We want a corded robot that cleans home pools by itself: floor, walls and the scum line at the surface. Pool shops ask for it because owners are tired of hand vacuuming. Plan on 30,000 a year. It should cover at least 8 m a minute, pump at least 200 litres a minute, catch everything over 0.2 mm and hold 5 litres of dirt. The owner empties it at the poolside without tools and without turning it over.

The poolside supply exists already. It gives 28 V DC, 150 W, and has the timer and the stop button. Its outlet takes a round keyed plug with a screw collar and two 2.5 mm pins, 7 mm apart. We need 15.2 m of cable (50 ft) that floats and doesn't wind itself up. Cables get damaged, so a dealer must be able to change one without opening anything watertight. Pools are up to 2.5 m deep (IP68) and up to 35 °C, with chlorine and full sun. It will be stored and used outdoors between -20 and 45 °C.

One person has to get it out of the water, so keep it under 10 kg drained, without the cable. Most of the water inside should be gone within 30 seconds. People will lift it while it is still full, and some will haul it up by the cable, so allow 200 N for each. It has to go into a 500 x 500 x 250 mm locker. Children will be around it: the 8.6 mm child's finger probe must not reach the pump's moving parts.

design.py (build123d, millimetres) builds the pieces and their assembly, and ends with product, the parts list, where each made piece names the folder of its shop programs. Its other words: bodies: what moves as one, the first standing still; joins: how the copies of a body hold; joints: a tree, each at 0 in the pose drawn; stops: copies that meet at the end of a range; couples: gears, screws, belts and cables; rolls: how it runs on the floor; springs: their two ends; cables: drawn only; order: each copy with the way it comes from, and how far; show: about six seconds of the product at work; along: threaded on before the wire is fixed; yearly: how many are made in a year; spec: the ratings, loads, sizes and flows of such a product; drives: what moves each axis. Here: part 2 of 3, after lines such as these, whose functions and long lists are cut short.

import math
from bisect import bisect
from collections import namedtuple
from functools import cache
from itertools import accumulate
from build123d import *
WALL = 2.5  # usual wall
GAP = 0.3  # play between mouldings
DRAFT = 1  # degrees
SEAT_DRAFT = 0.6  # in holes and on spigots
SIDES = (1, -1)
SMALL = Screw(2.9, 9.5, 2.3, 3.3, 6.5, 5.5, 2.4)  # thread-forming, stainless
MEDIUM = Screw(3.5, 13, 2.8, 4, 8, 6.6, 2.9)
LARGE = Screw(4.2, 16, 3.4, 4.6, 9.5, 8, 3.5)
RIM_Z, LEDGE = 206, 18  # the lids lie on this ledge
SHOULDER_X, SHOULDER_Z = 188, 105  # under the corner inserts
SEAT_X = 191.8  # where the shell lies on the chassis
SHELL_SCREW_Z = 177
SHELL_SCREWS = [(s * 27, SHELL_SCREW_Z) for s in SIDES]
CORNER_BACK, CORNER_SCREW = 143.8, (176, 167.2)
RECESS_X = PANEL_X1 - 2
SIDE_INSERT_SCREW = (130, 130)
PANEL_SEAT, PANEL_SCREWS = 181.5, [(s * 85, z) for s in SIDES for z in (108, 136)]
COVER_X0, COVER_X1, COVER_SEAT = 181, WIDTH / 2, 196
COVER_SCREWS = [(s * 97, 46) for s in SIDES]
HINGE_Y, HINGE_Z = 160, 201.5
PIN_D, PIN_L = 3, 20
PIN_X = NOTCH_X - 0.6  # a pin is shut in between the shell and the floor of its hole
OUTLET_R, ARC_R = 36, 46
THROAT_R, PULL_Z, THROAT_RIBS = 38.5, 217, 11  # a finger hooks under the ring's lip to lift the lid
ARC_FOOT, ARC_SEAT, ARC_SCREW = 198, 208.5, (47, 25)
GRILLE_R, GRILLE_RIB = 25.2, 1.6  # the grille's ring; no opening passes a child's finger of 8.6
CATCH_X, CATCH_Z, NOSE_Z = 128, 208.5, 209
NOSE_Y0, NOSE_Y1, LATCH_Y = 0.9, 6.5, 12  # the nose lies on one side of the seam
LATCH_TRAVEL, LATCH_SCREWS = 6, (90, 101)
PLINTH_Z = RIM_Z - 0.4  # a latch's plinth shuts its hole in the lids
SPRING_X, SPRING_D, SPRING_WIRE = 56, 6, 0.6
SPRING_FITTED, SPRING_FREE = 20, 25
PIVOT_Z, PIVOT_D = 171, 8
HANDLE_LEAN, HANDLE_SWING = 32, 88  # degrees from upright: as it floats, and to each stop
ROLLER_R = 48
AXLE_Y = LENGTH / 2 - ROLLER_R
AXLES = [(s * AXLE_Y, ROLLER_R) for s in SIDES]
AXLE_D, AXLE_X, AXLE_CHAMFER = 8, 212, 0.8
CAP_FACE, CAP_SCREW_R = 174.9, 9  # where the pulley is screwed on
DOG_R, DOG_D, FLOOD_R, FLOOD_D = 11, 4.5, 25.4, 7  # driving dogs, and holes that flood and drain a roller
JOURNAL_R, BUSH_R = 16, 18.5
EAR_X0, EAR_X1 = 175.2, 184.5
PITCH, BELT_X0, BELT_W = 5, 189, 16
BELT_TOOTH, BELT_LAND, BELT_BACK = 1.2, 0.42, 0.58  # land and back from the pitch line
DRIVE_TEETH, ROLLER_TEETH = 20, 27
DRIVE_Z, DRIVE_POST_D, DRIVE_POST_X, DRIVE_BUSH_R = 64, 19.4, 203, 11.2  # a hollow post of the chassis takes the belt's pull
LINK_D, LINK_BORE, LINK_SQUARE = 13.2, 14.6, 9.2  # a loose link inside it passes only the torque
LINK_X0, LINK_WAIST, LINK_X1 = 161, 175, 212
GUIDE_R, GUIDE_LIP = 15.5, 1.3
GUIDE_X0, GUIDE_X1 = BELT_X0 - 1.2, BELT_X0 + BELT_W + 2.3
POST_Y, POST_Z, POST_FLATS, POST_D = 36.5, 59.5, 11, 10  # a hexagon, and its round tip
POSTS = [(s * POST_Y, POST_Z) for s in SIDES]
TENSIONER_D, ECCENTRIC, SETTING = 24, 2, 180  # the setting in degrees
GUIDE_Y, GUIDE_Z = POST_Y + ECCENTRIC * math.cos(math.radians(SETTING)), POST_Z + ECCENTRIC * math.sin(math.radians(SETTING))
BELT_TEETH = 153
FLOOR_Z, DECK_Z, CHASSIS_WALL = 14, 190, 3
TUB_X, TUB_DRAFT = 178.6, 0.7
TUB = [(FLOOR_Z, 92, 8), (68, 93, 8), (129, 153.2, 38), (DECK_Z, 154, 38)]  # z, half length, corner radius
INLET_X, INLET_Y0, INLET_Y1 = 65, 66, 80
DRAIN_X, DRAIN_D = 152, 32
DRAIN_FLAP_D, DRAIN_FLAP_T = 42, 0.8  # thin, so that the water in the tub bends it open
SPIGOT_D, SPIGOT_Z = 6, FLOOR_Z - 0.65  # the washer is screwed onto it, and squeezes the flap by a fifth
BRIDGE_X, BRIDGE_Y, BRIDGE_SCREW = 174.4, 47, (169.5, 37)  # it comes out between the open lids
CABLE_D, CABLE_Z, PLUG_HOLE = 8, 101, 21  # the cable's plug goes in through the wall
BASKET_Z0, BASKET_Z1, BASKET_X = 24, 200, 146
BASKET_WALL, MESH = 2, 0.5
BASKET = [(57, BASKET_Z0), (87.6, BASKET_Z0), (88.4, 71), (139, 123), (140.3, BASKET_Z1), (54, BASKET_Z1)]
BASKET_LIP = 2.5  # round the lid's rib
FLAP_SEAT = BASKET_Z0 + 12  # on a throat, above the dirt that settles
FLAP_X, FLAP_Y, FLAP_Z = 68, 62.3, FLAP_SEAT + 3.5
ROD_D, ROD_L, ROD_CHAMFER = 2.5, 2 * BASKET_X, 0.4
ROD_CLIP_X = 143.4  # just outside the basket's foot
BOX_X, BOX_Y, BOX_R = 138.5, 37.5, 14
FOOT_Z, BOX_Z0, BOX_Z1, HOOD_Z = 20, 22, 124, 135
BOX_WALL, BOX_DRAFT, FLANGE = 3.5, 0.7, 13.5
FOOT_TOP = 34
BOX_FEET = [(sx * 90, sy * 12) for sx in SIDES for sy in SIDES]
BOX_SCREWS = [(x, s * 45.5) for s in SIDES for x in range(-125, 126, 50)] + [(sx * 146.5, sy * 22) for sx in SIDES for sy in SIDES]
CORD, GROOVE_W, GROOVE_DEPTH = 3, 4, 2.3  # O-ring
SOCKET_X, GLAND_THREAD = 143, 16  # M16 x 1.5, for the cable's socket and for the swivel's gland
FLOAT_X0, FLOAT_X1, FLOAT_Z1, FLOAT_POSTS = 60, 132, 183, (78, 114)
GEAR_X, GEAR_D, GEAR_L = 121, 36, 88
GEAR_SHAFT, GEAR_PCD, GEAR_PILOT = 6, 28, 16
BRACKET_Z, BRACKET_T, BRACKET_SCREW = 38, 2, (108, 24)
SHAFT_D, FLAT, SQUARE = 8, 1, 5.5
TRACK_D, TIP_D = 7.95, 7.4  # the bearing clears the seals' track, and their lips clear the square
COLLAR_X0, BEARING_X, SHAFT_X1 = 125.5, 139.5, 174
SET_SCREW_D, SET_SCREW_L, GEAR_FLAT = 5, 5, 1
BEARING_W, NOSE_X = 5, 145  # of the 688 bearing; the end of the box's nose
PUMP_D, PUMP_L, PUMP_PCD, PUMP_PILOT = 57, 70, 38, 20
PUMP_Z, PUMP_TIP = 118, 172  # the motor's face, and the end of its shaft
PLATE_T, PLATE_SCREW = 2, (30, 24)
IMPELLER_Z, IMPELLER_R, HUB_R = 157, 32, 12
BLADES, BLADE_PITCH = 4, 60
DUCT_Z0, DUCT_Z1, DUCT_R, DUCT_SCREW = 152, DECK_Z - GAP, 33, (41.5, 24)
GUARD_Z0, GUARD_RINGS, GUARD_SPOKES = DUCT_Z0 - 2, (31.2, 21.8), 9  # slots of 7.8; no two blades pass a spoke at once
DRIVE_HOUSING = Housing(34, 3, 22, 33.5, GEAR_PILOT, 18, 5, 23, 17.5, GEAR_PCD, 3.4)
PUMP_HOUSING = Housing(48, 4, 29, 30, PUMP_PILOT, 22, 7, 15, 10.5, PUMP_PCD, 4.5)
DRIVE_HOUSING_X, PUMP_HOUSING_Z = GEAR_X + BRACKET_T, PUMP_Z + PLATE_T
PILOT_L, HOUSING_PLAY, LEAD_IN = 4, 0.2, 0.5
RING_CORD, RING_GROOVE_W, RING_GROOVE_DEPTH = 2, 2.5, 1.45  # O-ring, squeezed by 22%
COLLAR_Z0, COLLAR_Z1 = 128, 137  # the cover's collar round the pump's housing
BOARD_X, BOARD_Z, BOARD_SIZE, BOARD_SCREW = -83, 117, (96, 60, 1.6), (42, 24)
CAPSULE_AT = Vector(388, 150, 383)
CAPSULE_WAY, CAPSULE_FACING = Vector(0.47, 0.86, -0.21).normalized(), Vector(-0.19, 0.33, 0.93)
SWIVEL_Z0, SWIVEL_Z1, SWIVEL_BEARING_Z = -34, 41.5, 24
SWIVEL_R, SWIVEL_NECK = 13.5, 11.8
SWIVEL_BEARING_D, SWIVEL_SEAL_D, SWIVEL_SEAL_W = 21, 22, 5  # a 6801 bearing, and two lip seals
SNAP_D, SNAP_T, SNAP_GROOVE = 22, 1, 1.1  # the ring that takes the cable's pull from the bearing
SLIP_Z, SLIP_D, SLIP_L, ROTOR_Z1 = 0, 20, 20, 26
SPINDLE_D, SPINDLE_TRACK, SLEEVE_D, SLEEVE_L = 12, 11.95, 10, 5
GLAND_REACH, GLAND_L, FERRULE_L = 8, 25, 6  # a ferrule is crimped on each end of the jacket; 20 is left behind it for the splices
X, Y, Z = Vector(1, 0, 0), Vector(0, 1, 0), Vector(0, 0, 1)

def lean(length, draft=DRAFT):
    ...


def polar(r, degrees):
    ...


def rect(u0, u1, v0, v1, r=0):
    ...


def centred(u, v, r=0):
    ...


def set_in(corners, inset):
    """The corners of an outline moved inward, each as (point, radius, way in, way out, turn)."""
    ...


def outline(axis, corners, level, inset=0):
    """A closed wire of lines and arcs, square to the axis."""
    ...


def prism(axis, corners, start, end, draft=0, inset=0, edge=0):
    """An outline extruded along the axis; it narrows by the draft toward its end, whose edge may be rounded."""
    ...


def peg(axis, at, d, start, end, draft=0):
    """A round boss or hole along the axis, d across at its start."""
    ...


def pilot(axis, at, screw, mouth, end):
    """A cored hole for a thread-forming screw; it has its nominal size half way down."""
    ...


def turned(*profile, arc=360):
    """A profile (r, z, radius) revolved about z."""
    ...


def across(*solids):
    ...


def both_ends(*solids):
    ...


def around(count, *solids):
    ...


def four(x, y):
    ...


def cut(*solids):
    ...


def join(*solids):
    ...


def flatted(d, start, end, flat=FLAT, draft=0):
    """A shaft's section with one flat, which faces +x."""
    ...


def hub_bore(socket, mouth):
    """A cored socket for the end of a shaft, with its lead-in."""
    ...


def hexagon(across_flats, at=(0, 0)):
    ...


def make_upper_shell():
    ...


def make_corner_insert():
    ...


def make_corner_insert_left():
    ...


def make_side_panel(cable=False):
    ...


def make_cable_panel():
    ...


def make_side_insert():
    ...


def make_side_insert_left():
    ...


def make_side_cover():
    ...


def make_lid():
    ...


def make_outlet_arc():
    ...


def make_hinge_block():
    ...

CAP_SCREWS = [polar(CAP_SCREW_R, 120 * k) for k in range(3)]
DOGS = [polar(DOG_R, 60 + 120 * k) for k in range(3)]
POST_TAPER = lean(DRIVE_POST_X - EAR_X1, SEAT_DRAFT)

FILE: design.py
def pitch_radius(teeth):
    return teeth * PITCH / (2 * math.pi)


def toothed(teeth):
    """A T5 pulley's rim with its inner flange; a groove faces +y."""
    tip, corners = pitch_radius(teeth) - BELT_LAND, []
    for k in range(teeth):
        for along, r in ((-1.65, tip), (-1.1, tip - 1.5), (1.1, tip - 1.5), (1.65, tip)):
            corners.append(polar(r, 90 + 360 * k / teeth + math.degrees(along / r)))
    return prism("z", corners, BELT_X0 - 0.5, BELT_X0 + BELT_W + 1, 0.55) + peg("z", (0, 0), 2 * tip + 6, BELT_X0 - WALL, BELT_X0 - 0.5)


def make_roller_pulley():
    inner, floor, web = pitch_radius(ROLLER_TEETH) - 4.3, CAP_FACE + WALL, BELT_X0 - WALL
    with BuildPart() as pulley:
        add(toothed(ROLLER_TEETH))
        add(turned((0, CAP_FACE - 1.3), (6.05, CAP_FACE - 1.3), (6.15, CAP_FACE), (JOURNAL_R - 0.7, CAP_FACE),
                   (JOURNAL_R - 0.12, CAP_FACE + 0.6), (JOURNAL_R, web), (0, web)))
        cut(turned((0, 170), (4.5, 170), (4.5, floor), (JOURNAL_R - 2.7, floor), (JOURNAL_R - 2.5, web + 2),
                   (inner, web + 2), (inner + GAP, 208), (0, 208)))
        join(*(peg("z", at, DOG_D, CAP_FACE, CAP_FACE - 2.6, DRAFT) for at in DOGS))
        cut(*(peg("z", at, SMALL.clear, CAP_FACE, floor) for at in CAP_SCREWS))
    return pulley.part


def link_square(play=0):
    return prism("z", centred(LINK_SQUARE / 2, LINK_SQUARE / 2, 0.6), DRIVE_POST_X, LINK_X1 + 2 * play, SEAT_DRAFT, -play)


def make_drive_pulley():
    """A cup that turns on its post, straight under the belt; the link drives it by the square in its end."""
    bore, mouth, floor, end = DRIVE_BUSH_R + 0.15, BELT_X0 - WALL, DRIVE_POST_X + 0.5, LINK_X1 + 0.2
    with BuildPart() as pulley:
        add(toothed(DRIVE_TEETH))
        add(peg("z", (0, 0), LINK_D + 2 * WALL, floor, end, DRAFT))
        cut(turned((0, mouth), (bore + 0.5, mouth), (bore, mouth + 0.5), (bore - POST_TAPER, floor), (0, floor)))
        cut(link_square(0.1), peg("z", (0, 0), LINK_SQUARE + 1.8, floor, floor + 1, 45))
    return pulley.part


def make_drive_link():
    """Loose at both ends, so that it tilts by a degree where the motor unit stands off the pulley's axis."""
    with BuildPart() as link:
        join(*(peg("z", (0, 0), LINK_D, LINK_WAIST, end, SEAT_DRAFT) for end in (LINK_X0, DRIVE_POST_X)))
        add(link_square())
        chamfer(link.faces().sort_by(Axis.Z)[-1].edges(), 0.4)
        cut(hub_bore(prism("z", centred(SQUARE / 2, SQUARE / 2, 0.5), SHAFT_X1, LINK_X0, -SEAT_DRAFT, -0.08), LINK_X0))
        cut(peg("z", (0, 0), 6, LINK_X1, SHAFT_X1 + WALL, SEAT_DRAFT))
    return link.part


def make_guide_wheel():
    z0, z1, r = GUIDE_X0, GUIDE_X1, TENSIONER_D / 2
    with BuildPart() as wheel:
        with BuildSketch(Plane.XZ):
            Polygon((r + 0.15, z0), (GUIDE_R - 0.2, z0), (GUIDE_R, z1 - 2), (GUIDE_R + GUIDE_LIP, z1 - 2),
                    (GUIDE_R + GUIDE_LIP, z1), (r + 0.35, z1), align=None)
        revolve(axis=Axis.Z)
    return wheel.part


def make_tensioner():
    """The guide wheel's journal: an eccentric sleeve with a twelve-point socket, which is drawn off its post and turned to set the belt."""
    foot, neck, head, r = GUIDE_X0 - GAP, GUIDE_X1 + 0.2, GUIDE_X1 + 1.7, TENSIONER_D / 2
    socket, post = prism("z", hexagon(POST_FLATS + 0.2), foot, head, 0.55), (ECCENTRIC, 0)
    with BuildPart() as sleeve:
        add(turned((0, foot), (r - 0.5, foot), (r, foot + 0.7), (r + 0.2, neck), (r + 2.5, neck), (r + 2.5, head), (0, head)))
        cut(*(socket.rotate(Axis.Z, turn).translate(post) for turn in (0, 30)))
        # the thick side is cored out, but for a rib
        pocket = peg("z", (0, 0), TENSIONER_D - 3.2, foot, neck - 0.5, SEAT_DRAFT) - peg("z", post, POST_FLATS + 4.6, foot, neck, -SEAT_DRAFT)
        cut(*both_ends(pocket & prism("z", rect(-r, 3.5, 0.7, r), foot, neck, SEAT_DRAFT)))
    return sleeve.part


# The belt's pitch line runs round these, as (y, z, radius); the guide wheels bear on its back.
WHEELS = [(0, DRIVE_Z, pitch_radius(DRIVE_TEETH)), (-GUIDE_Y, GUIDE_Z, -GUIDE_R - BELT_BACK),
          (-AXLE_Y, ROLLER_R, pitch_radius(ROLLER_TEETH)),
          (AXLE_Y, ROLLER_R, pitch_radius(ROLLER_TEETH)), (GUIDE_Y, GUIDE_Z, -GUIDE_R - BELT_BACK)]


def belt_runs():
    """The pitch line from the top of the drive pulley, as (length, start, heading, curvature)."""
    headings = [math.atan2(b[1] - a[1], b[0] - a[0]) - math.asin((b[2] - a[2]) / math.dist(a[:2], b[:2]))
                for a, b in zip(WHEELS, WHEELS[1:] + WHEELS[:1])]

    def on(wheel, heading):
        return Vector(wheel[0] + wheel[2] * math.sin(heading), wheel[1] - wheel[2] * math.cos(heading))

    runs = []
    for wheel, after, into, away in zip(WHEELS + WHEELS[:1], WHEELS[1:] + WHEELS[:1] + [None], [math.pi] + headings, headings + [math.pi]):
        runs.append((abs(wheel[2]) * (math.copysign(1, wheel[2]) * (away - into) % math.tau), on(wheel, into), into, 1 / wheel[2]))
        if after:
            runs.append(((on(after, away) - on(wheel, away)).length, on(wheel, away), away, 0))
    return runs


RUNS = belt_runs()
BELT_LENGTH = sum(run[0] for run in RUNS)


def on_belt(s, inward):
    """The point so far along the pitch line, and so far inside it."""
    s %= BELT_LENGTH
    for length, start, heading, bend in RUNS:
        if s <= length + 1e-9:
            break
        s -= length
    end = heading + bend * s
    if bend:
        step = Vector(math.sin(end) - math.sin(heading), math.cos(heading) - math.cos(end)) / bend
    else:
        step = Vector(math.cos(heading), math.sin(heading)) * s
    return start + step + Vector(-math.sin(end), math.cos(end)) * inward


def roller_phase(end):
    """How far the pulley at that end (1 or -1) is turned to take the belt's teeth, in degrees."""
    k = 6 if end > 0 else 4
    middle = sum(run[0] for run in RUNS[:k]) + RUNS[k][0] / 2
    tooth = on_belt(round(middle / BELT_LENGTH * BELT_TEETH) * BELT_LENGTH / BELT_TEETH, 0)
    return (math.degrees(math.atan2(tooth.Y - ROLLER_R, tooth.X - end * AXLE_Y)) - 90) % (360 / ROLLER_TEETH)


def make_belt():
    ends = [0, *accumulate(run[0] for run in RUNS)]
    spans = [[on_belt(s, -BELT_BACK) for s in (a, (a + b) / 2, b)] for a, b in zip(ends, ends[1:])]
    back = [Edge.make_three_point_arc(*span) if run[3] else Edge.make_line(span[0], span[2]) for run, span in zip(RUNS, spans)]
    flanks = ((-1.32, BELT_LAND), (-0.9, BELT_LAND + BELT_TOOTH), (0.9, BELT_LAND + BELT_TOOTH), (1.32, BELT_LAND))
    teeth = Wire.make_polygon([on_belt(k * BELT_LENGTH / BELT_TEETH + along, deep) for k in range(BELT_TEETH) for along, deep in flanks])
    with BuildPart() as belt:
        extrude(Face(Wire(back), [teeth]), BELT_W, dir=Z)
    return belt.part


def rod(d, length, lead_in):
    with BuildPart() as bar:
        Cylinder(d / 2, length)
        chamfer(bar.edges().filter_by(GeomType.CIRCLE), lead_in)
    return bar.part


def make_axle():
    return rod(AXLE_D, 2 * AXLE_X, AXLE_CHAMFER)


# ---------------------------------------------------------------- chassis, bridge and baskets

def side_wall(z):
    return TUB_X + lean(z - FLOOR_Z, TUB_DRAFT)


def tub(inset=0):
    heights = [z + rise * inset for (z, _, _), rise in zip(TUB, (1, 0.4, 0.4, 0.4))]
    return Solid.make_loft([outline("z", centred(side_wall(z), y, r), z, inset) for z, (_, y, r) in zip(heights, TUB)], ruled=True)


def ear_inside(z):
    return EAR_X0 + 1 - lean(z - FLOOR_Z, TUB_DRAFT) * (1 if z > FLOOR_Z else -1)


def chassis_side_holes(cable):
    """The holes through one side wall."""
    inside = TUB_X - CHASSIS_WALL - 0.5
    holes = [peg("x", (0, DRIVE_Z), LINK_BORE, inside, DRIVE_POST_X, -SEAT_DRAFT),
             peg("x", (0, PIVOT_Z), 6.5, inside, SEAT_X) + peg("x", (0, PIVOT_Z), 8.9, SEAT_X - 12, SEAT_X),
             *(peg("x", at, MEDIUM.clear, inside, PANEL_SEAT) for at in PANEL_SCREWS)]
    return holes + [peg("x", (0, CABLE_Z), PLUG_HOLE, inside, PANEL_SEAT)] * cable


def chassis_ear():
    """The side wall runs on past the tub to carry one end of a roller."""
    profile = [(80, ROLLER_R - 26), (AXLE_Y + 26, ROLLER_R - 26, 24), (AXLE_Y + 26, ROLLER_R + 23, 24), (80, 92)]
    slab = [(ear_inside(FLOOR_Z), FLOOR_Z), (side_wall(FLOOR_Z), FLOOR_Z), (side_wall(100), 100), (ear_inside(100), 100)]
    return prism("x", profile, 170, 185) & prism("y", slab, 0, 200)


def chassis_bosses():
    """What stands out from one side wall, and the holes that are cored in it."""
    root, floor, shoulder = TUB_X - 0.3, TUB_X + 1.5, GUIDE_X0 - GAP
    bosses, holes = [peg("x", (0, PIVOT_Z), 16, root, SEAT_X, DRAFT), peg("x", (0, DRIVE_Z), DRIVE_POST_D + 2.6, root, EAR_X1, DRAFT),
                     peg("x", (0, DRIVE_Z), DRIVE_POST_D, EAR_X1, DRIVE_POST_X, SEAT_DRAFT)], []
    ribs = [(rect(-1.2, 1.2, 140, DECK_Z - 2), 188),
            (rect(-SHELL_SCREWS[0][0], SHELL_SCREWS[0][0], SHELL_SCREW_Z - 3, SHELL_SCREW_Z - 0.6), 188),
            (rect(-POST_Y - 20, POST_Y + 20, POST_Z - 1.2, POST_Z + 1.2), EAR_X1 - GAP), (rect(-1.2, 1.2, 30, DRIVE_Z + 20), EAR_X1 - GAP)]
    ribs += [(rect(at - 1.2, at + 1.2, 30, z + 16), shoulder - 0.2) for at, z in POSTS]
    bosses += [prism("x", rib, root, top, DRAFT) for rib, top in ribs]
    for at in AXLES:  # seats of the ear bushes
        bosses.append(peg("x", at, 2 * BUSH_R + 6, root, EAR_X1, DRAFT))
        holes.append(peg("x", at, 2 * BUSH_R, EAR_X1, 170, SEAT_DRAFT))
    for at in POSTS:  # hollow posts for the guide wheels
        bosses += [peg("x", at, POST_D + 4, root, shoulder, DRAFT), prism("x", hexagon(POST_FLATS, at), shoulder, GUIDE_X1 + 1.5, 0.55),
                   peg("x", at, POST_D, GUIDE_X1, COVER_X1 - WALL - 0.5, 0.55)]
        holes.append(peg("x", at, 6.4, COVER_X1, TUB_X + 2, 0.55))
    for at in COVER_SCREWS:
        bosses.append(peg("x", at, LARGE.boss + 0.6, root, COVER_SEAT, DRAFT))
        holes.append(pilot("x", at, LARGE, COVER_SEAT, floor))
    for at in SHELL_SCREWS:
        bosses.append(peg("x", at, MEDIUM.boss + 0.5, root, SEAT_X, DRAFT))
        holes.append(pilot("x", at, MEDIUM, SEAT_X, floor))
    bosses += [peg("x", at, MEDIUM.boss + 1, root, PANEL_SEAT) for at in PANEL_SCREWS]
    return bosses, holes


def basket_guides():
    """Ribs at one corner of a basket: at its end, on both sides and under it."""
    root, (y0, _), (y1, _) = FLOOR_Z + CHASSIS_WALL - 1, *BASKET[:2]
    return [prism("z", rect(ROD_CLIP_X - 0.1, 177, 70.8, 73.2), root, 48, 0.8),
            prism("z", rect(108.8, 111.2, 44, y0 - 0.2), root, 45, 0.8),
            prism("z", rect(108.8, 111.2, y1 + GAP, y1 + 3.5), root, 45, DRAFT),
            prism("z", rect(128.8, 131.2, y0, y1 + 3), root, BASKET_Z0, DRAFT)]


def drain_ports():
    """Four openings round a drain flap's screw."""
    with BuildSketch(Plane((DRAIN_X, 0, FLOOR_Z))) as ports:
        Circle(DRAIN_D / 2)
        Circle(5.5, mode=Mode.SUBTRACT)
        Rectangle(DRAIN_D, 3, mode=Mode.SUBTRACT)
        Rectangle(3, DRAIN_D, mode=Mode.SUBTRACT)
    return [Solid.extrude(face, Z * CHASSIS_WALL) for face in ports.sketch.faces()]


def make_chassis():
    floor, inlet = FLOOR_Z + CHASSIS_WALL, rect(-INLET_X, INLET_X, INLET_Y0, INLET_Y1, 3)
    bosses, holes = chassis_bosses()
    with BuildPart() as chassis:
        join(tub(), *across(*both_ends(chassis_ear()), *bosses))
        cut(tub(CHASSIS_WALL))
        cut(*across(*holes), *chassis_side_holes(True), *(hole.mirror(Plane.YZ) for hole in chassis_side_holes(False)))
        # the inlets rise to the baskets, which stand between guides
        join(*both_ends(prism("z", inlet, floor - 1, BASKET_Z0, DRAFT, -WALL), *across(*basket_guides())))
        cut(*both_ends(prism("z", inlet, FLOOR_Z, BASKET_Z0, 3, -0.6)))
        # ribs behind each drive pulley's post
        join(*across(*both_ends(prism("z", rect(169, TUB_X - 0.6, 9.5, 12.4), floor - 1, DRIVE_Z + 20, 0.55))))
        # sockets for the feet of the motor box, screwed from below
        join(*(peg("z", at, 15, floor - 1, BOX_Z0 - GAP, DRAFT) for at in BOX_FEET))
        cut(*(peg("z", at, 9.3, FOOT_Z, BOX_Z0, -5) for at in BOX_FEET), *(peg("z", at, 9, FLOOR_Z, floor, 3) for at in BOX_FEET))
        cut(*(peg("z", at, MEDIUM.clear, FLOOR_Z, BOX_Z0) for at in BOX_FEET))
        # drains, which open when the robot is lifted out
        join(*across(peg("z", (DRAIN_X, 0), SMALL.boss + 0.5, floor - 1, floor + 6, DRAFT)))
        join(*across(peg("z", (DRAIN_X, 0), SPIGOT_D, FLOOR_Z, SPIGOT_Z)), peg("z", (0, 0), 9, FLOOR_Z, SPIGOT_Z, 30))  # and a pad for the sprue
        cut(*across(*drain_ports(), peg("z", (DRAIN_X, 0), SMALL.pilot, SPIGOT_Z, floor + 6)))
    return chassis.part


def disc(outer, inner, thickness):
    with BuildPart() as ring:
        with BuildSketch():
            Circle(outer / 2)
            Circle(inner / 2, mode=Mode.SUBTRACT)
        extrude(amount=thickness)
    return ring.part


def make_drain_flap():
    return disc(DRAIN_FLAP_D, SPIGOT_D, DRAIN_FLAP_T)


def make_bridge():
    top, half, lug = DECK_Z + WALL, SPRING_D / 2 + GAP, SPRING_X + SPRING_FITTED
    vane = prism("z", rect(7.5, THROAT_R - 1, -GRILLE_RIB / 2, GRILLE_RIB / 2), DECK_Z, top + 3.5, DRAFT).rotate(Axis((9, 0, 0), Z), 20)
    window = [(SPRING_X, -half), (lug + 3, -half), (lug + 3, half), (SPRING_X, half),
              (SPRING_X, 1.8), (SPRING_X + 4, 1.5), (SPRING_X + 4, -1.5), (SPRING_X, -1.8)]
    slot = rect(LATCH_SCREWS[0] - LATCH_TRAVEL - SMALL.boss / 2, LATCH_SCREWS[1] + SMALL.boss / 2 + GAP, -3.45, 3.45, 3.3)
    with BuildPart() as bridge:
        add(prism("z", centred(BRIDGE_X, BRIDGE_Y, 3), DECK_Z, top))
        # edge beams, and ribs that hold the floats down
        join(*both_ends(prism("z", rect(3 - BRIDGE_X, BRIDGE_X - 3, BRIDGE_Y - 2.3, BRIDGE_Y), DECK_Z, DECK_Z - 12, DRAFT)))
        join(*both_ends(*across(prism("z", rect(40, 150, 21, 23), DECK_Z, FLOAT_Z1, DRAFT))))
        # a collar below takes the duct, one above meets the outlet arcs
        add(peg("z", (0, 0), 2 * DUCT_R + 10.4, DECK_Z, DECK_Z - 6, DRAFT) - peg("z", (0, 0), 2 * DUCT_R + 5.8, DECK_Z, DECK_Z - 6, -3))
        add(peg("z", (0, 0), 2 * THROAT_R + 0.4, top, ARC_FOOT - 0.5, DRAFT) - peg("z", (0, 0), 2 * OUTLET_R, top, ARC_FOOT, -DRAFT))
        cut(peg("z", (0, 0), 2 * DUCT_R + 0.4, DECK_Z, top, -DRAFT))
        # the grille: swirl vanes, a hollow hub and a ring
        join(*around(16, vane), peg("z", (0, 0), 20, DECK_Z, top + 3.5, DRAFT))
        add(peg("z", (0, 0), 2 * GRILLE_R, DECK_Z, top + 3, DRAFT) - peg("z", (0, 0), 2 * (GRILLE_R - GRILLE_RIB), DECK_Z, top + 3, -DRAFT))
        cut(peg("z", (0, 0), 15, DECK_Z, top + 1.2, DRAFT))
        # for each latch a window with a peg for its spring, a guide slot and a rail on each side, which clears the latch's gate
        join(*across(*both_ends(prism("z", rect(lug - LATCH_TRAVEL, CATCH_X, LATCH_Y + 0.6, LATCH_Y + 2.2), top, top + 2, DRAFT))))
        cut(*across(*(prism("z", shape, DECK_Z, top) for shape in (window, slot))))
        cut(*(peg("z", at, MEDIUM.clear, DECK_Z, top) for at in four(*BRIDGE_SCREW)))
    return bridge.part


def latch_room():
    return prism("z", rect(CATCH_X - 15, CATCH_X - 6.3, -4.8, 4.8, 1), DECK_Z, 212.5, DRAFT) + latch_plinth(2)


def latch_plinth(inset=0):
    return prism("z", rect(CATCH_X - 25, CATCH_X + 1.5, -9.5, 9.5, 2.5), DECK_Z + WALL - inset, PLINTH_Z - inset, DRAFT, inset)


def make_latch():
    base, lug = DECK_Z + WALL, SPRING_X + SPRING_FITTED
    nose = [(CATCH_X - 5, NOSE_Z), (CATCH_X + 3, NOSE_Z), (CATCH_X + 3, NOSE_Z + 0.7),
            (CATCH_X - 1.5, NOSE_Z + 5.2), (CATCH_X - 5, NOSE_Z + 5.2)]  # a lid pushes it aside, wherever it lies in its play
    with BuildPart() as latch:
        join(prism("z", rect(lug, CATCH_X + 2.5, -LATCH_Y, LATCH_Y, 2), base, base + WALL), latch_plinth())
        add(prism("z", rect(CATCH_X - 17, CATCH_X - 4, -7, 7, 1.5), base, 215, DRAFT, edge=1))
        add(prism("y", nose, NOSE_Y0, NOSE_Y1) & prism("z", rect(CATCH_X - 6, CATCH_X + 4, NOSE_Y0, NOSE_Y1), CATCH_Z, 216, DRAFT))
        add(prism("z", rect(lug, lug + 3, -3, 3), base, DECK_Z - 1.5, 0.6))
        add(prism("z", rect(lug - 4, lug + 1, -1.6, 1.6), DECK_Z, base))  # holds the spring's end
        join(*(peg("z", (x, 0), SMALL.boss, DECK_Z - GAP, base) + peg("z", (x, 0), SMALL.boss, base, base + 7.5, DRAFT)
               for x in LATCH_SCREWS))
        cut(latch_room(), *(peg("z", (x, 0), SMALL.pilot, DECK_Z - 1, base + 8) for x in LATCH_SCREWS))
    return latch.part


def make_latch_spring():
    return disc(SPRING_D, SPRING_D - 2 * SPRING_WIRE, SPRING_FITTED)


def basket_body(inset=0):
    profile = BASKET[:4] + [(y, z + 2 * inset) for y, z in BASKET[4:]]
    ends = prism("z", rect(-BASKET_X, BASKET_X, 40, 160), BASKET_Z1 + 4, BASKET_Z0 - 1, DRAFT, inset)
    return prism("x", profile, -160, 160, inset=inset) & ends


MESH_X, TALL_MESH, SHORT_MESH = 136, 146, 62
END_MESH = [(62, 46), (83, 46), (83.5, 73), (133, 125), (134, 193), (60, 193)]


def mesh_places():
    """Where the inner, slanted, outer and two end cloths lie in a basket's walls; z of each but the last points out through its wall."""
    inside = [p for p, *_ in set_in(BASKET[:4] + [(y, z + 2 * BASKET_WALL) for y, z in BASKET[4:]], BASKET_WALL)]
    places = []
    for (a, b), shift in (((5, 0), 5), ((2, 3), 0), ((3, 4), -1)):
        way = (inside[b] - inside[a]).normalized()
        middle = (inside[a] + inside[b]) / 2 + Vector(0, shift) * (abs(way.X) < 0.5)
        middle = inside[a] + way * (middle - inside[a]).dot(way)
        places.append(Plane((0, middle.X, middle.Y), X, (0, way.Y, -way.X)).location)
    end = Plane((BASKET_X - BASKET_WALL - lean(BASKET_Z1 + 4), 0, 0), Y, (1, 0, -lean(1))).location
    return places, [end, Plane((-end.position.X, 0, 0), Y, (1, 0, lean(1))).location * Pos(0, 0, -MESH)]


def cloth(corners):
    with BuildPart() as mesh:
        extrude(Face(outline("z", corners, 0)), MESH, dir=Z)
    return mesh.part


def make_tall_mesh():
    return cloth(centred(MESH_X, TALL_MESH / 2, 2))


def make_short_mesh():
    return cloth(centred(MESH_X, SHORT_MESH / 2, 2))


def make_end_mesh():
    return cloth([(*p, 2) for p in END_MESH])


def basket_cloths():
    (inner, slant, outer), ends = mesh_places()
    return [inner * make_tall_mesh(), slant * make_short_mesh(), outer * make_short_mesh(), *(end * make_end_mesh() for end in ends)]


def basket_windows():
    """Windows toward the motor unit, in the slant, toward the end of the robot, and in one narrow side."""
    bays = [(k * 67 - 131, k * 67 - 70) for k in range(4)]
    inner = [prism("y", rect(a, b, z0, z1, 3), 61, 20) for a, b in bays for z0, z1 in ((52, 113), (119, 186))]
    slant = [prism("z", rect(a, b, 94, 131, 3), 135, 60) for a, b in bays]
    outer = [prism("y", rect(a, b, 136, 187, 3), 135, 180) for a, b in bays]
    end = [prism("x", shape, 138, 190)
           for shape in ([(65, 51, 3), (79.5, 51, 3), (80, 74.5, 6), (122, 118, 1.5), (64.5, 118, 3)],
                         [(64.5, 124, 3), (126, 124, 3), (130, 130, 3), (130, 188, 3), (64, 188, 3)])]
    return inner, slant, outer, end


def rod_hole(d):
    return peg("x", (FLAP_Y, FLAP_Z), d, FLAP_X - 5, 190)


def basket_inlet(wall=0):
    return prism("z", rect(-INLET_X - 2, INLET_X + 2, INLET_Y0, INLET_Y1, 3), FLAP_SEAT, BASKET_Z0, -DRAFT, -wall)


def make_basket():
    floor, (inner, slant, outer, end) = BASKET_Z0 + BASKET_WALL, basket_windows()
    rim, cheek = rect(-BASKET_X, BASKET_X, BASKET[5][0], BASKET[4][0], 1), FLAP_X + GAP
    with BuildPart() as basket:
        join(basket_body(), prism("z", rim, BASKET_Z1 - WALL, BASKET_Z1, inset=-2))
        cut(basket_body(BASKET_WALL), *basket_cloths())
        add(prism("z", rim, BASKET_Z1, BASKET_Z1 + BASKET_LIP, DRAFT, -2) - prism("z", rim, BASKET_Z1, BASKET_Z1 + BASKET_LIP, -5, -0.5))
        cut(*inner, *slant, *outer, *across(*end))
        # the inlet's throat, and two cheeks that keep the flap in place on its rod
        add(prism("z", rect(-cheek - 1, cheek + 1, INLET_Y0 - 2, INLET_Y1 + 2), FLAP_SEAT, floor - 1, -DRAFT))
        join(*across(prism("z", rect(cheek - 0.1, cheek + 1.7, FLAP_Y - 4.5, INLET_Y1 + 2.6), floor - 1, FLAP_Z - ROD_D / 2, SEAT_DRAFT)))
        cut(basket_inlet(), *across(rod_hole(ROD_D + 0.2)))
    return basket.part

def make_inlet_flap():
    floor = FLAP_SEAT
    lug = [(FLAP_Y - 3, floor + 0.5, 2.8), (FLAP_Y + 9, floor + 0.5), (FLAP_Y + 9, floor + 2),
           (FLAP_Y + 2.6, FLAP_Z + 4.8), (FLAP_Y - 2.9, FLAP_Z + 2.2, 2.6)]
    with BuildPart() as flap:
        add(prism("z", rect(-FLAP_X, FLAP_X, FLAP_Y + 1.7, INLET_Y1 + 3, 0.8), floor, floor + 2))
        join(*across(prism("x", lug, FLAP_X - 4, FLAP_X) & prism("z", rect(FLAP_X - 3.5, FLAP_X, 50, 80), floor, floor + 10, DRAFT)))
        join(*(prism("z", rect(x - 0.7, x + 0.7, INLET_Y0, INLET_Y1 + 1), floor + 1, floor + 3.5, DRAFT) for x in (-32, 0, 32)))
        cut(*across(rod_hole(ROD_D + GAP)))
    return flap.part


def make_flap_rod():
    return rod(ROD_D, ROD_L, ROD_CHAMFER)


# ---------------------------------------------------------------- motor unit

BOX = centred(BOX_X, BOX_Y, BOX_R)


def box_room(wall):
    return prism("z", BOX, BOX_Z1, BOX_Z0 + wall, BOX_DRAFT, wall, 5 - wall)


NOSE_BORE, NOSE_D = DRIVE_HOUSING.d + HOUSING_PLAY, DRIVE_HOUSING.d + 7.5


def shaft_bore(seat=NOSE_BORE):
    """The reamed bore for a drive housing, with a lead-in for its O-ring."""
    return peg("x", (0, DRIVE_Z), seat, BOX_X - 5, NOSE_X) + peg("x", (0, DRIVE_Z), NOSE_BORE + 1.2, NOSE_X, NOSE_X - 2.5, 25)


def socket_hole(d):
    return peg("x", (0, CABLE_Z), d, BOX_X - 5, SOCKET_X)


def flange_tie(x, y, under):
    """The web from a screw boss to the box's wall."""
    plan = rect(x - 1.2, x + 1.2, *sorted((y, y * 0.8))) if abs(y) > BOX_Y else rect(*sorted((x, x * 0.935)), y - 1.2, y + 1.2)
    return prism("z", plan, under + 1, under - 7, DRAFT)


def make_motor_box(seat=NOSE_BORE, thread=GLAND_THREAD):
    floor, under, boss = BOX_Z0 + BOX_WALL, BOX_Z1 - 4.4, MEDIUM.boss + 0.5
    groove = [prism("z", BOX, BOX_Z1, BOX_Z1 - GROOVE_DEPTH, 0, -1 + s * GROOVE_W / 2) for s in SIDES]
    with BuildPart() as box:
        join(box_room(0), prism("z", BOX, BOX_Z1, under, DRAFT, -FLANGE))
        join(*(peg("z", at, boss, under + 1, under - 8, DRAFT) for at in BOX_SCREWS), *(flange_tie(*at, under) for at in BOX_SCREWS))
        # noses for the two shafts, a boss for the cable's socket, and feet
        join(*across(peg("x", (0, DRIVE_Z), NOSE_D, BOX_X - 3, NOSE_X, DRAFT)))
        join(peg("x", (0, CABLE_Z), 24.5, BOX_X - 3, SOCKET_X, DRAFT))
        join(*(peg("z", at, 9, BOX_Z0, FOOT_Z, 5) for at in BOX_FEET))
        cut(box_room(BOX_WALL), *across(shaft_bore(seat)), socket_hole(thread))
        cut(groove[1] - groove[0])  # for the O-ring
        # blind bosses over the feet, and posts for the brackets
        join(*(peg("z", at, boss, floor - 1, FOOT_TOP, DRAFT) for at in BOX_FEET))
        join(*(peg("z", at, boss, floor - 1, BRACKET_Z, DRAFT) for at in four(*BRACKET_SCREW)))
        cut(*(pilot("z", at, MEDIUM, BOX_Z1, under - 8) for at in BOX_SCREWS))
        cut(*(pilot("z", at, MEDIUM, FOOT_Z, FOOT_Z + 11) for at in BOX_FEET))
        cut(*(pilot("z", at, MEDIUM, BRACKET_Z, floor) for at in four(*BRACKET_SCREW)))
    return box.part


def make_box_cover():
    ceiling, bore = HOOD_Z - BOX_WALL, PUMP_HOUSING.d + HOUSING_PLAY
    posts, hangers = [(s * x, 0) for s in SIDES for x in FLOAT_POSTS], [(BOARD_X + x, y) for x, y in four(*BOARD_SCREW)]
    with BuildPart() as cover:
        add(prism("z", BOX, BOX_Z1, BOX_Z1 + BOX_WALL, DRAFT, -FLANGE))
        add(prism("z", BOX, BOX_Z1, HOOD_Z, DRAFT, 2.4, 2.5))
        add(prism("z", BOX, BOX_Z1, BOX_Z1 - 3, 5, BOX_WALL + 0.2))  # spigot
        cut(prism("z", BOX, BOX_Z1 - 3, ceiling, DRAFT, 5.8, 1))
        cut(*(peg("z", at, MEDIUM.clear, BOX_Z1, HOOD_Z) for at in BOX_SCREWS))
        # the collar that centres the pump's housing, with a lead-in for its O-ring
        join(*(peg("z", (0, 0), bore + 2 * BOX_WALL, ceiling + 1, end, DRAFT) for end in (COLLAR_Z0, COLLAR_Z1)))
        cut(peg("z", (0, 0), bore + 0.08, COLLAR_Z0, COLLAR_Z1, SEAT_DRAFT), peg("z", (0, 0), bore + 1.4, COLLAR_Z0, COLLAR_Z0 + 2, 25))
        # blind posts: inside for the board and the pump plate, outside for the duct and the floats
        join(*(peg("z", at, SMALL.boss + 0.5, ceiling + 1, BOARD_Z, DRAFT) for at in hangers))
        join(*(peg("z", at, MEDIUM.boss + 0.5, ceiling + 1, PUMP_Z + PLATE_T, DRAFT) for at in four(*PLATE_SCREW)))
        join(*(peg("z", at, MEDIUM.boss + 0.7, HOOD_Z - 1, GUARD_Z0, DRAFT) for at in four(*DUCT_SCREW)))
        join(*(peg("z", at, 9, HOOD_Z - 1, HOOD_Z + 20, DRAFT) for at in posts))
        cut(*(pilot("z", at, SMALL, BOARD_Z, ceiling + 0.5) for at in hangers))
        cut(*(pilot("z", at, MEDIUM, PUMP_Z, ceiling + 0.5) for at in four(*PLATE_SCREW)))
        cut(*(pilot("z", at, MEDIUM, GUARD_Z0, HOOD_Z + 1) for at in four(*DUCT_SCREW)))
        cut(*(peg("z", at, 5, HOOD_Z + 20, HOOD_Z, DRAFT) for at in posts))
    return cover.part


def bolt_circle(d):
    return [polar(d / 2, 45 + 90 * k) for k in range(4)]


GEAR_HOLES, PUMP_HOLES = bolt_circle(GEAR_PCD), bolt_circle(PUMP_PCD)
BRACKET_HALF, BRACKET_TOE, BRACKET_TOP, BRACKET_R = 30, 101, DRIVE_Z + 20, 2
PLATE_SIZE = (72, 60)


def seal_housing(size):
    """Its origin lies on the face that is screwed to the motor; one bore takes the motor's pilot, and the seals stop on its step."""
    r, bore, seat, root, top = size.d / 2, size.bore / 2, size.seal_d / 2, size.d / 2 - RING_GROOVE_DEPTH, size.length
    with BuildPart() as housing:
        with BuildSketch(Plane.XZ):
            Polygon((bore + LEAD_IN, 0), (size.flange_d / 2, 0), (size.flange_d / 2, size.flange_t), (r, size.flange_t),
                    (r, size.groove_z), (root, size.groove_z), (root, size.groove_z + RING_GROOVE_W), (r, size.groove_z + RING_GROOVE_W),
                    (r, top - LEAD_IN), (r - LEAD_IN, top), (seat + LEAD_IN / 2, top), (seat, top - LEAD_IN), (seat, size.seal_z),
                    (bore, size.seal_z), (bore, LEAD_IN), align=None)
        revolve(axis=Axis.Z)
        with Locations(*((x, y, size.flange_t) for x, y in bolt_circle(size.pcd))):
            Hole(size.hole_d / 2, size.flange_t)
    return housing.part


def make_drive_housing():
    return seal_housing(DRIVE_HOUSING)


def make_pump_housing():
    return seal_housing(PUMP_HOUSING)


def make_motor_bracket():
    """Its origin lies under the gearmotor's face."""
    t, r, toe, top = BRACKET_T, BRACKET_R, BRACKET_TOE - GEAR_X, BRACKET_TOP - BRACKET_Z
    with BuildPart() as bracket:
        add(prism("y", [(toe, 0), (t, 0, r + t), (t, top), (0, top), (0, t, r), (toe, t)], -BRACKET_HALF, BRACKET_HALF))
        fillet(bracket.edges().filter_by(Axis.X).group_by(Axis.Z)[-1] + bracket.edges().filter_by(Axis.Z).group_by(Axis.X)[0], 3)
        cut(peg("x", (0, DRIVE_Z - BRACKET_Z), GEAR_PILOT + 0.2, -1, t),
            *(peg("x", (y, z + DRIVE_Z - BRACKET_Z), 3.4, -1, t) for y, z in GEAR_HOLES))
        cut(*(peg("z", (BRACKET_SCREW[0] - GEAR_X, s * BRACKET_SCREW[1]), MEDIUM.clear, 0, t) for s in SIDES))
    return bracket.part


def make_pump_plate():
    with BuildPart() as plate:
        with BuildSketch():
            RectangleRounded(*PLATE_SIZE, 5)
            Circle(PUMP_PILOT / 2 + 0.1, mode=Mode.SUBTRACT)
            with Locations(*PUMP_HOLES):
                Circle(4.5 / 2, mode=Mode.SUBTRACT)
            with Locations(*four(*PLATE_SCREW)):
                Circle(MEDIUM.clear / 2, mode=Mode.SUBTRACT)
        extrude(amount=PLATE_T)
    return plate.part


COLLAR_D, COLLAR_L, SHAFT_L, SQUARE_L = 15, BEARING_X - COLLAR_X0, SHAFT_X1 - COLLAR_X0, 14
SHOULDER_D, SHOULDER_L, SEAT_L = 10.4, 1, BEARING_W + 0.5  # the shoulder bears on the inner ring only
TIP_L, CONE_L = SQUARE_L + 0.5, 1.5  # the cone leads the seals' lips on
SOCKET_L, SOCKET_SINK, SET_SCREW_Z, END_TAP, CENTRE_D = 11, 6.8, 6, 10, 3


def drilled(d, start, end):
    """A blind hole along z with the drill's point."""
    point = math.copysign(0.3 * d, end - start)
    return turned((0, start), (d / 2, start), (d / 2, end), (0, end + point))


def make_output_shaft():
    seat, track, tip, collar, step = SHAFT_D / 2, TRACK_D / 2, TIP_D / 2, COLLAR_D / 2, COLLAR_L - SHOULDER_L
    with BuildPart() as shaft:
        with BuildSketch(Plane.XZ):
            Polygon((0, 0), (collar - 0.5, 0), (collar, 0.5), (collar, step - 0.5), (collar - 0.5, step), (SHOULDER_D / 2, step),
                    (SHOULDER_D / 2, COLLAR_L), (seat, COLLAR_L), (seat, COLLAR_L + SEAT_L), (track, COLLAR_L + SEAT_L + 0.3),
                    (track, SHAFT_L - TIP_L - CONE_L), (tip, SHAFT_L - TIP_L), (tip, SHAFT_L - 0.5), (tip - 0.5, SHAFT_L),
                    (CENTRE_D / 2, SHAFT_L), (0, SHAFT_L - CENTRE_D / 2), align=None)
        revolve(axis=Axis.Z)
        cut(drilled(GEAR_SHAFT, 0, SOCKET_L), peg("z", (0, 0), SOCKET_SINK, 0, 1, 45))
        cut(*around(4, prism("z", rect(SQUARE / 2, collar, -seat, seat), SHAFT_L - SQUARE_L, SHAFT_L)))
        cut(peg("x", (0, SET_SCREW_Z), SET_SCREW_D, 0, collar))  # M5 for the set screw
    return shaft.part


def blade(inner, outer, low, high):
    """A screw surface of the impeller's pitch, between two radii and two heights above it."""
    span, sections = 0.8 * 360 / BLADES, []
    for k in range(7):
        angle = span * k / 6
        z, full = PUMP_TIP - 1.5 - BLADE_PITCH * angle / 360, 0.55 + 0.45 * math.sin(math.pi * k / 6)
        sections.append(outline("y", rect(inner, outer, z + low * (full if high else 1), z + high * full), 0).rotate(Axis.Z, angle))
    return Solid.make_loft(sections)


def under_blade():
    return blade(HUB_R - 0.8, IMPELLER_R + 2, -25, 0)


def make_impeller():
    with BuildPart() as impeller:
        add(turned((0, IMPELLER_Z), (6.3, IMPELLER_Z), (6.6, PUMP_TIP), (HUB_R - 2.3, PUMP_TIP), (HUB_R - 2, IMPELLER_Z),
                   (HUB_R + 0.2, IMPELLER_Z), (HUB_R, PUMP_TIP + WALL, 2), (0, PUMP_TIP + WALL)))
        cut(*around(BLADES, under_blade() - peg("z", (0, 0), 2 * HUB_R - 0.1, PUMP_TIP + 1, IMPELLER_Z - 1, SEAT_DRAFT)))  # the draft turns round under each blade
        join(*around(BLADES, blade(HUB_R - 1, IMPELLER_R, -1.2, 1.2)))
        cut(hub_bore(flatted(SHAFT_D + 0.04, PUMP_TIP, IMPELLER_Z, draft=-SEAT_DRAFT), IMPELLER_Z),
            peg("z", (0, 0), 4.4, PUMP_TIP, PUMP_TIP + WALL))
    return impeller.part


def duct_body(inset=0):
    r = DUCT_R + WALL - inset
    return turned((0, DUCT_Z0), (r + 6, DUCT_Z0), (r + 0.3, DUCT_Z0 + 6, 7), (r, DUCT_Z1), (0, DUCT_Z1))


def make_duct():
    x, y = DUCT_SCREW
    with BuildPart() as duct:
        join(duct_body(), *across(*both_ends(prism("z", rect(x - 16, x + 5, y - 5, y + 5, 4.5), DUCT_Z0, DUCT_Z0 + WALL))))
        cut(duct_body(WALL), *(peg("z", at, MEDIUM.clear, DUCT_Z0, DUCT_Z0 + WALL) for at in four(x, y)))
    return duct.part


def make_duct_guard():
    """Lies across the duct's mouth, and keeps a child's finger from the impeller while a basket is out."""
    (x, y), mouth = DUCT_SCREW, DUCT_R + 6
    rings = [peg("z", (0, 0), 2 * r, DUCT_Z0, GUARD_Z0, DRAFT) - peg("z", (0, 0), 2 * (r - GRILLE_RIB), DUCT_Z0, GUARD_Z0, -DRAFT)
             for r in GUARD_RINGS]
    spoke = prism("z", rect(GUARD_RINGS[1] - 1, mouth + 1, -GRILLE_RIB / 2, GRILLE_RIB / 2), DUCT_Z0, GUARD_Z0, DRAFT)
    with BuildPart() as guard:
        join(peg("z", (0, 0), 2 * (mouth + WALL), DUCT_Z0, GUARD_Z0, DRAFT),
             *across(*both_ends(prism("z", rect(x - 16, x + 5, y - 5, y + 5, 4.5), GUARD_Z0, DUCT_Z0))))
        cut(peg("z", (0, 0), 2 * mouth, DUCT_Z0, GUARD_Z0, -DRAFT),
            *(peg("z", at, MEDIUM.clear, GUARD_Z0, DUCT_Z0) for at in four(x, y)))
        join(*rings, *around(GUARD_SPOKES, spoke))
    return guard.part


def make_float():
    with BuildPart() as block:
        add(prism("z", rect(FLOAT_X0, FLOAT_X1, -38, 38, 8), HOOD_Z, FLOAT_Z1, 1.5, edge=4))
        cut(*(peg("z", (x, 0), 8.7, HOOD_Z, HOOD_Z + 21, DRAFT) for x in FLOAT_POSTS))
    return block.part


def make_control_board():
    length, width, thickness = BOARD_SIZE
    with BuildPart() as board:
        with BuildSketch():
            RectangleRounded(length, width, 3)
            with Locations(*four(*BOARD_SCREW)):
                Circle(3.2 / 2, mode=Mode.SUBTRACT)
        extrude(amount=thickness)
    return board.part


# ---------------------------------------------------------------- swivel

SWIVEL_SEALS_Z, SNAP_Z = SWIVEL_Z1 - 2 * SWIVEL_SEAL_W, SWIVEL_BEARING_Z + BEARING_W


def make_swivel_housing(thread=GLAND_THREAD, stock=0):
    seals, bearing, seal_r, seat_r = SWIVEL_SEALS_Z, SWIVEL_BEARING_Z, SWIVEL_SEAL_D / 2 - stock, SWIVEL_BEARING_D / 2 - stock
    with BuildPart() as housing:
        add(turned((thread / 2, SWIVEL_Z0), (SWIVEL_NECK, SWIVEL_Z0, 0.6), (SWIVEL_NECK, SLIP_Z),
                   (SWIVEL_R, SLIP_Z), (SWIVEL_R, SWIVEL_Z1), (seal_r + 0.5, SWIVEL_Z1),
                   (seal_r, SWIVEL_Z1 - 0.5), (seal_r, seals), (seat_r, seals), (seat_r, bearing),
                   (SLIP_D / 2 + 0.2, bearing), (SLIP_D / 2 - 0.04, SLIP_Z + 8),
                   (SLIP_D / 2 - 0.04, SLIP_Z), (9, SLIP_Z), (8.7, SWIVEL_Z0 + 7), (thread / 2, SWIVEL_Z0 + 7)))
        if not stock:
            cut(peg("z", (0, 0), SNAP_D, SNAP_Z, SNAP_Z + SNAP_GROOVE))
    return housing.part


SPINDLE_Z0, SPINDLE_L, SPINDLE_HEAD, SPINDLE_BORE = SWIVEL_BEARING_Z - 3, 38, 14, 8.2
SPINDLE_NOSE = 2  # the ferrule bears on it, through the rubber sleeve
SLEEVE_Z = SPINDLE_Z0 + SPINDLE_L - SPINDLE_NOSE - SLEEVE_L


def make_swivel_spindle():
    r, track, head, seat = SPINDLE_D / 2, SPINDLE_TRACK / 2, SPINDLE_HEAD / 2, SWIVEL_BEARING_Z - SPINDLE_Z0
    with BuildPart() as spindle:
        with BuildSketch(Plane.XZ):
            Polygon((0, 0), (head, 0), (head, seat), (r, seat), (r, seat + SEAT_L), (track, seat + SEAT_L + 0.3),
                    (track, SPINDLE_L - CONE_L), (track - 0.5, SPINDLE_L), (0, SPINDLE_L), align=None)
        revolve(axis=Axis.Z)
        cut(peg("z", (0, 0), SPINDLE_BORE, 0, SPINDLE_L), peg("z", (0, 0), SLEEVE_D, 0, SPINDLE_L - SPINDLE_NOSE))
        cut(peg("z", (0, 0), SLEEVE_D + 0.8, 0, 1, 45), peg("z", (0, 0), SPINDLE_BORE + 0.8, SPINDLE_L, SPINDLE_L - 1, 45))
    return spindle.part


# ---------------------------------------------------------------- bought parts

def revolved(*profile):
    with BuildPart() as part:
        add(turned(*profile))
    return part.part


def screw(d, length, head, height, point):
    """A pan head screw with a cross recess; its shank points to -z."""
    with BuildPart() as part:
        add(turned((0, -length), (d / 2 - point / 2, -length), (d / 2, point - length), (d / 2, 0),
                   (head / 2, 0), (head / 2, height, 0.55 * height), (0, height)))
        cut(*(prism("z", centred(u * head, v * head), height, 0.4 * height) for u, v in ((0.26, 0.06), (0.06, 0.26))))
    return part.part


def tapping(size):
    return screw(size.d, size.length, size.head, size.height, 0.8 * size.d)


def make_set_screw():
    with BuildPart() as part:
        add(turned((0, -SET_SCREW_L), (1.75, -SET_SCREW_L), (SET_SCREW_D / 2, 0.75 - SET_SCREW_L), (SET_SCREW_D / 2, 0), (0, 0)))
        cut(prism("z", hexagon(2.5), 0, -2))
    return part.part


def make_pivot_screw():  # ISO 7379, shoulder 8 x 16 on M6
    with BuildPart() as part:
        add(turned((0, -27), (2.4, -27), (3, -26.4), (3, -16), (PIVOT_D / 2, -16), (PIVOT_D / 2, 0), (6.5, 0), (6.5, 5.5, 0.6), (0, 5.5)))
        cut(prism("z", hexagon(4), 5.5, 2.2))
    return part.part


def lip_seal(bore, outside, width):
    r, big = bore / 2, outside / 2
    return revolved((r + 0.6, 0), (big, 0), (big, width), (big - 1.4, width), (big - 1.4, 1.8), (r + 2, 1.8), (r + 1.8, width - 1),
                    (r + 0.5, width - 1), (r - 0.2, width - 2), (r + 0.6, width - 3.2))


def make_box_seal():
    path = outline("z", BOX, 0, -1)
    with BuildPart() as ring:
        add(Solid.sweep(Face(Wire.make_circle(CORD / 2, Plane(path @ 0, z_dir=path % 0))), path))
    return ring.part


def make_gland():
    with BuildPart() as gland:
        add(turned((4, -GLAND_REACH), (8, -GLAND_REACH), (8, 0), (7.6, 0), (7.6, 5.5), (10.6, 5.5), (10.6, 19), (10, 20),
                   (7.6, GLAND_L), (4, GLAND_L)))
        add(prism("z", hexagon(19), 0, 3.5) - peg("z", (0, 0), CABLE_D, 0, 4))
    return gland.part


def housing_ring(size):
    with BuildPart() as ring:
        Torus((size.d - 3 + RING_CORD) / 2, RING_CORD / 2)
    return ring.part


COUPLING_D, COUPLING_Z0, COUPLING_Z1, CABLE_PLUG_L = 15, 4, 13, 51  # M15 x 1 for the plug's collar


def contacts(grow=0):
    """Two poles and the key."""
    return [*(peg("z", (s * 3, 0), 2.5 + grow, COUPLING_Z1, 6 - grow) for s in SIDES),
            prism("z", rect(-1, 1, 3, 5.5), COUPLING_Z1, 6 - grow, inset=-grow)]


def make_cable_socket():
    with BuildPart() as socket:
        add(turned((0, -GLAND_REACH), (GLAND_THREAD / 2, -GLAND_REACH), (GLAND_THREAD / 2, 0), (COUPLING_D / 2, 0),
                   (COUPLING_D / 2, COUPLING_Z1), (0, COUPLING_Z1)))
        add(prism("z", hexagon(19), 0, 3.5))
        cut(*contacts(0.1))
    return socket.part


def make_cable_plug():
    """z = 0 is the face of the box; the moulded body fills the hole in the chassis, which takes a sideways pull."""
    r, thread, end = PLUG_HOLE / 2 - GAP, COUPLING_D / 2, CABLE_PLUG_L
    with BuildPart() as plug:
        add(turned((thread, COUPLING_Z0), (10, COUPLING_Z0, 0.6), (10, 18, 0.6), (8, 18), (8, 24), (r, 27), (r, end - 6, 1), (5.5, end - 6),
                   (4.6, end), (CABLE_D / 2, end), (CABLE_D / 2, 24), (0, 24), (0, COUPLING_Z1), (thread, COUPLING_Z1)))
        join(*contacts())
    return plug.part


def motor_case(profile, bore, holes, d, depth, tabs):
    with BuildPart() as case:
        add(turned(*profile))
        cut(peg("z", (0, 0), bore + 0.06, PILOT_L, -30), *(peg("z", at, d, 0, -depth) for at in holes))
        join(*tabs)
    return case.part


def make_gearmotor():
    r = GEAR_D / 2
    profile = [(0, 2 - GEAR_L), (r - 0.2, 2 - GEAR_L, 2), (r - 0.2, -39), (r - 1.5, -39), (r - 1.5, -37),
               (r, -37), (r, 0), (GEAR_PILOT / 2, 0), (GEAR_PILOT / 2, PILOT_L), (0, PILOT_L)]
    return motor_case(profile, GEAR_SHAFT, GEAR_HOLES, 3, 7,
                      [prism("z", rect(s * 13 - 0.4, s * 13 + 0.4, -2, 2), 3 - GEAR_L, -GEAR_L) for s in SIDES])


def make_gearmotor_shaft():
    with BuildPart() as shaft:
        join(peg("z", (0, 0), GEAR_SHAFT, -29.9, 5), flatted(GEAR_SHAFT, 5, 14.5, GEAR_FLAT))
    return shaft.part


def make_pump_motor():
    r = PUMP_D / 2
    profile = [(0, -PUMP_L), (r, -PUMP_L, 3), (r, 9 - PUMP_L), (r - 0.5, 9 - PUMP_L), (r - 0.5, -7),
               (r, -7), (r, 0), (PUMP_PILOT / 2, 0), (PUMP_PILOT / 2, PILOT_L), (0, PILOT_L)]
    return motor_case(profile, SHAFT_D, PUMP_HOLES, 4, 9,
                      [prism("x", rect(s * 8 - 2.4, s * 8 + 2.4, 5 - PUMP_L, 5.8 - PUMP_L), 5 - r, -r - 1) for s in SIDES])


def make_pump_shaft():
    tip, r = PUMP_TIP - PUMP_Z, SHAFT_D / 2
    with BuildPart() as shaft:
        add(turned((0, -29.9), (r, -29.9), (r, tip - CONE_L), (r - 0.5, tip), (0, tip)))
        cut(prism("y", [(r, tip - 19), (r, tip), (r - FLAT, tip), (r - FLAT, tip - 16)], -r, r))  # the flat runs out in a ramp for the seals
        cut(peg("z", (0, 0), 4, tip, tip - END_TAP))
    return shaft.part


def make_slip_stator():
    return revolved((0, 0), (SLIP_D / 2, 0), (SLIP_D / 2, SLIP_L), (SLEEVE_D / 2, SLIP_L), (SLEEVE_D / 2, 4), (0, 4))


def rod_on_end(d, length):
    return revolved((0, 0), (d / 2, 0), (d / 2, length), (0, length))


def make_snap_ring():
    with BuildPart() as ring:
        add(turned((SNAP_D / 2 - 1.75, 0), (SNAP_D / 2, 0), (SNAP_D / 2, SNAP_T), (SNAP_D / 2 - 1.75, SNAP_T), arc=330))
    return ring.part


def make_flanged_ferrule():
    r = SLEEVE_D / 2 - 0.1
    return revolved((CABLE_D / 2, 0), (r + 2, 0), (r + 2, 1), (r, 1), (r, FERRULE_L), (CABLE_D / 2, FERRULE_L))


def make_plug():
    with BuildPart() as plug:
        add(turned((CABLE_D / 2, 0), (6, 0), (8, 16), (10, 16), (10, 34), (13, 34, 1), (13, 48, 1),
                   (11, 48), (11, 40), (0, 40), (0, 12), (CABLE_D / 2, 12)))
        join(*(peg("z", (s * 3.5, 0), 2.5, 39, 47) for s in SIDES), prism("z", rect(-1, 1, 8.5, 11.5), 39, 47))  # two poles and the key
    return plug.part


# ---------------------------------------------------------------- assembly

def facing(point, way):
    """A place whose z points that way."""
    return Plane(point, z_dir=way).location


HERE, TURNED = Location(), Rot(0, 0, 180)
HALVES = (HERE, TURNED)  # right and left, or leading and trailing
OUTWARD = Plane.YZ.location


def twice(*places):
    return [half * place for half in HALVES for place in places]


def on_side(x, y, z):
    return Pos(x, y, z) * OUTWARD


HANDLE = Pos(0, 0, PIVOT_Z) * Rot(-HANDLE_LEAN, 0, 0)
ROLLERS = twice(*(on_side(0, end * AXLE_Y, ROLLER_R) * Rot(0, 0, roller_phase(end)) for end in SIDES))
DRIVES = twice(on_side(0, 0, DRIVE_Z))
GUIDES = twice(*(on_side(0, end * GUIDE_Y, GUIDE_Z) * Rot(0, 0, end * (SETTING - 90) - 90) for end in SIDES))
BOARD = Pos(BOARD_X, 0, BOARD_Z) * Rot(180, 0, 0)
CAPSULE = Plane(CAPSULE_AT, CAPSULE_FACING - CAPSULE_WAY * CAPSULE_FACING.dot(CAPSULE_WAY), CAPSULE_WAY).location
# The cable is 15.2 m long; about 1 m of it is drawn, and the poolside supply is left out
PLUG_AT, PLUG_WAY = Vector(530, 236, 376), Vector(0.9, 0.3, 0.2).normalized()
SPRING_Z = DECK_Z + WALL / 2

if __name__ == "__main__":
    def copies(piece, places):
        return [place * piece for place in places]

    def seals_in(size, places):
        return copies(lip_seal(SHAFT_D, size.seal_d, size.seal_w),
                      [place * Pos(0, 0, size.seal_z + k * size.seal_w) for place in places for k in (0, 1)])

    def rings_on(size, places):
        return copies(housing_ring(size), [place * Pos(0, 0, size.groove_z + RING_GROOVE_W / 2) for place in places])

    small, medium, large = tapping(SMALL), tapping(MEDIUM), tapping(LARGE)
    m3, m4_long, m4 = screw(3, 10, 5.6, 2.4, 0.4), screw(4, 12, 8, 3.1, 0.5), screw(4, 10, 8, 3.1, 0.5)
    (tall_place, *short_places), end_places = mesh_places()
    drive_housings, pump_housing = [d * Pos(0, 0, DRIVE_HOUSING_X) for d in DRIVES], Pos(0, 0, PUMP_HOUSING_Z)
    side_screws = twice(*(facing((RECESS_X - 9.5, s * SIDE_INSERT_SCREW[0], SIDE_INSERT_SCREW[1]), -X) for s in SIDES))
    pin = revolved((0, 0), (1.2, 0), (PIN_D / 2, 0.3), (PIN_D / 2, PIN_L - 0.3), (1.2, PIN_L), (0, PIN_L))
    assembly = Compound(children=[
        HERE * make_chassis(),  # Chassis-1
        HERE * make_upper_shell(),  # Upper shell-1
        *copies(make_corner_insert(), HALVES),  # Corner insert
        *copies(make_corner_insert_left(), HALVES),  # Left corner insert
        *copies(small, twice(*(facing((s * CORNER_SCREW[0], CORNER_SCREW[1], SHOULDER_Z - WALL), -Z) for s in SIDES))),  # Corner screw
        *copies(medium, twice(*(facing((SEAT_X + 2, y, z), X) for y, z in SHELL_SCREWS))),  # Shell screw
        HERE * make_cable_panel(),  # Cable side panel-1
        TURNED * make_side_panel(),  # Side panel-1
        *copies(make_side_insert(), HALVES),  # Side insert
        *copies(make_side_insert_left(), HALVES),  # Left side insert
        *copies(small, side_screws),  # Insert screw
        *copies(medium, twice(*(facing((side_wall(z) - CHASSIS_WALL, y, z), (-1, 0, 0)) for y, z in PANEL_SCREWS))),  # Panel screw
        *copies(make_side_cover(), HALVES),  # Side cover
        *copies(large, twice(*(facing((COVER_SEAT + WALL, y, z), X) for y, z in COVER_SCREWS))),  # Side cover screw
        *copies(make_lid(), HALVES),  # Lid
        *copies(make_outlet_arc(), HALVES),  # Outlet arc
        *copies(small, twice(*(facing((s * ARC_SCREW[0], ARC_SCREW[1], RIM_Z), -Z) for s in SIDES))),  # Arc screw
        *copies(make_hinge_block(), HALVES),  # Hinge block
        *copies(pin, twice(*(facing((s * PIN_X, HINGE_Y, HINGE_Z), -s * X) for s in SIDES))),  # Hinge pin
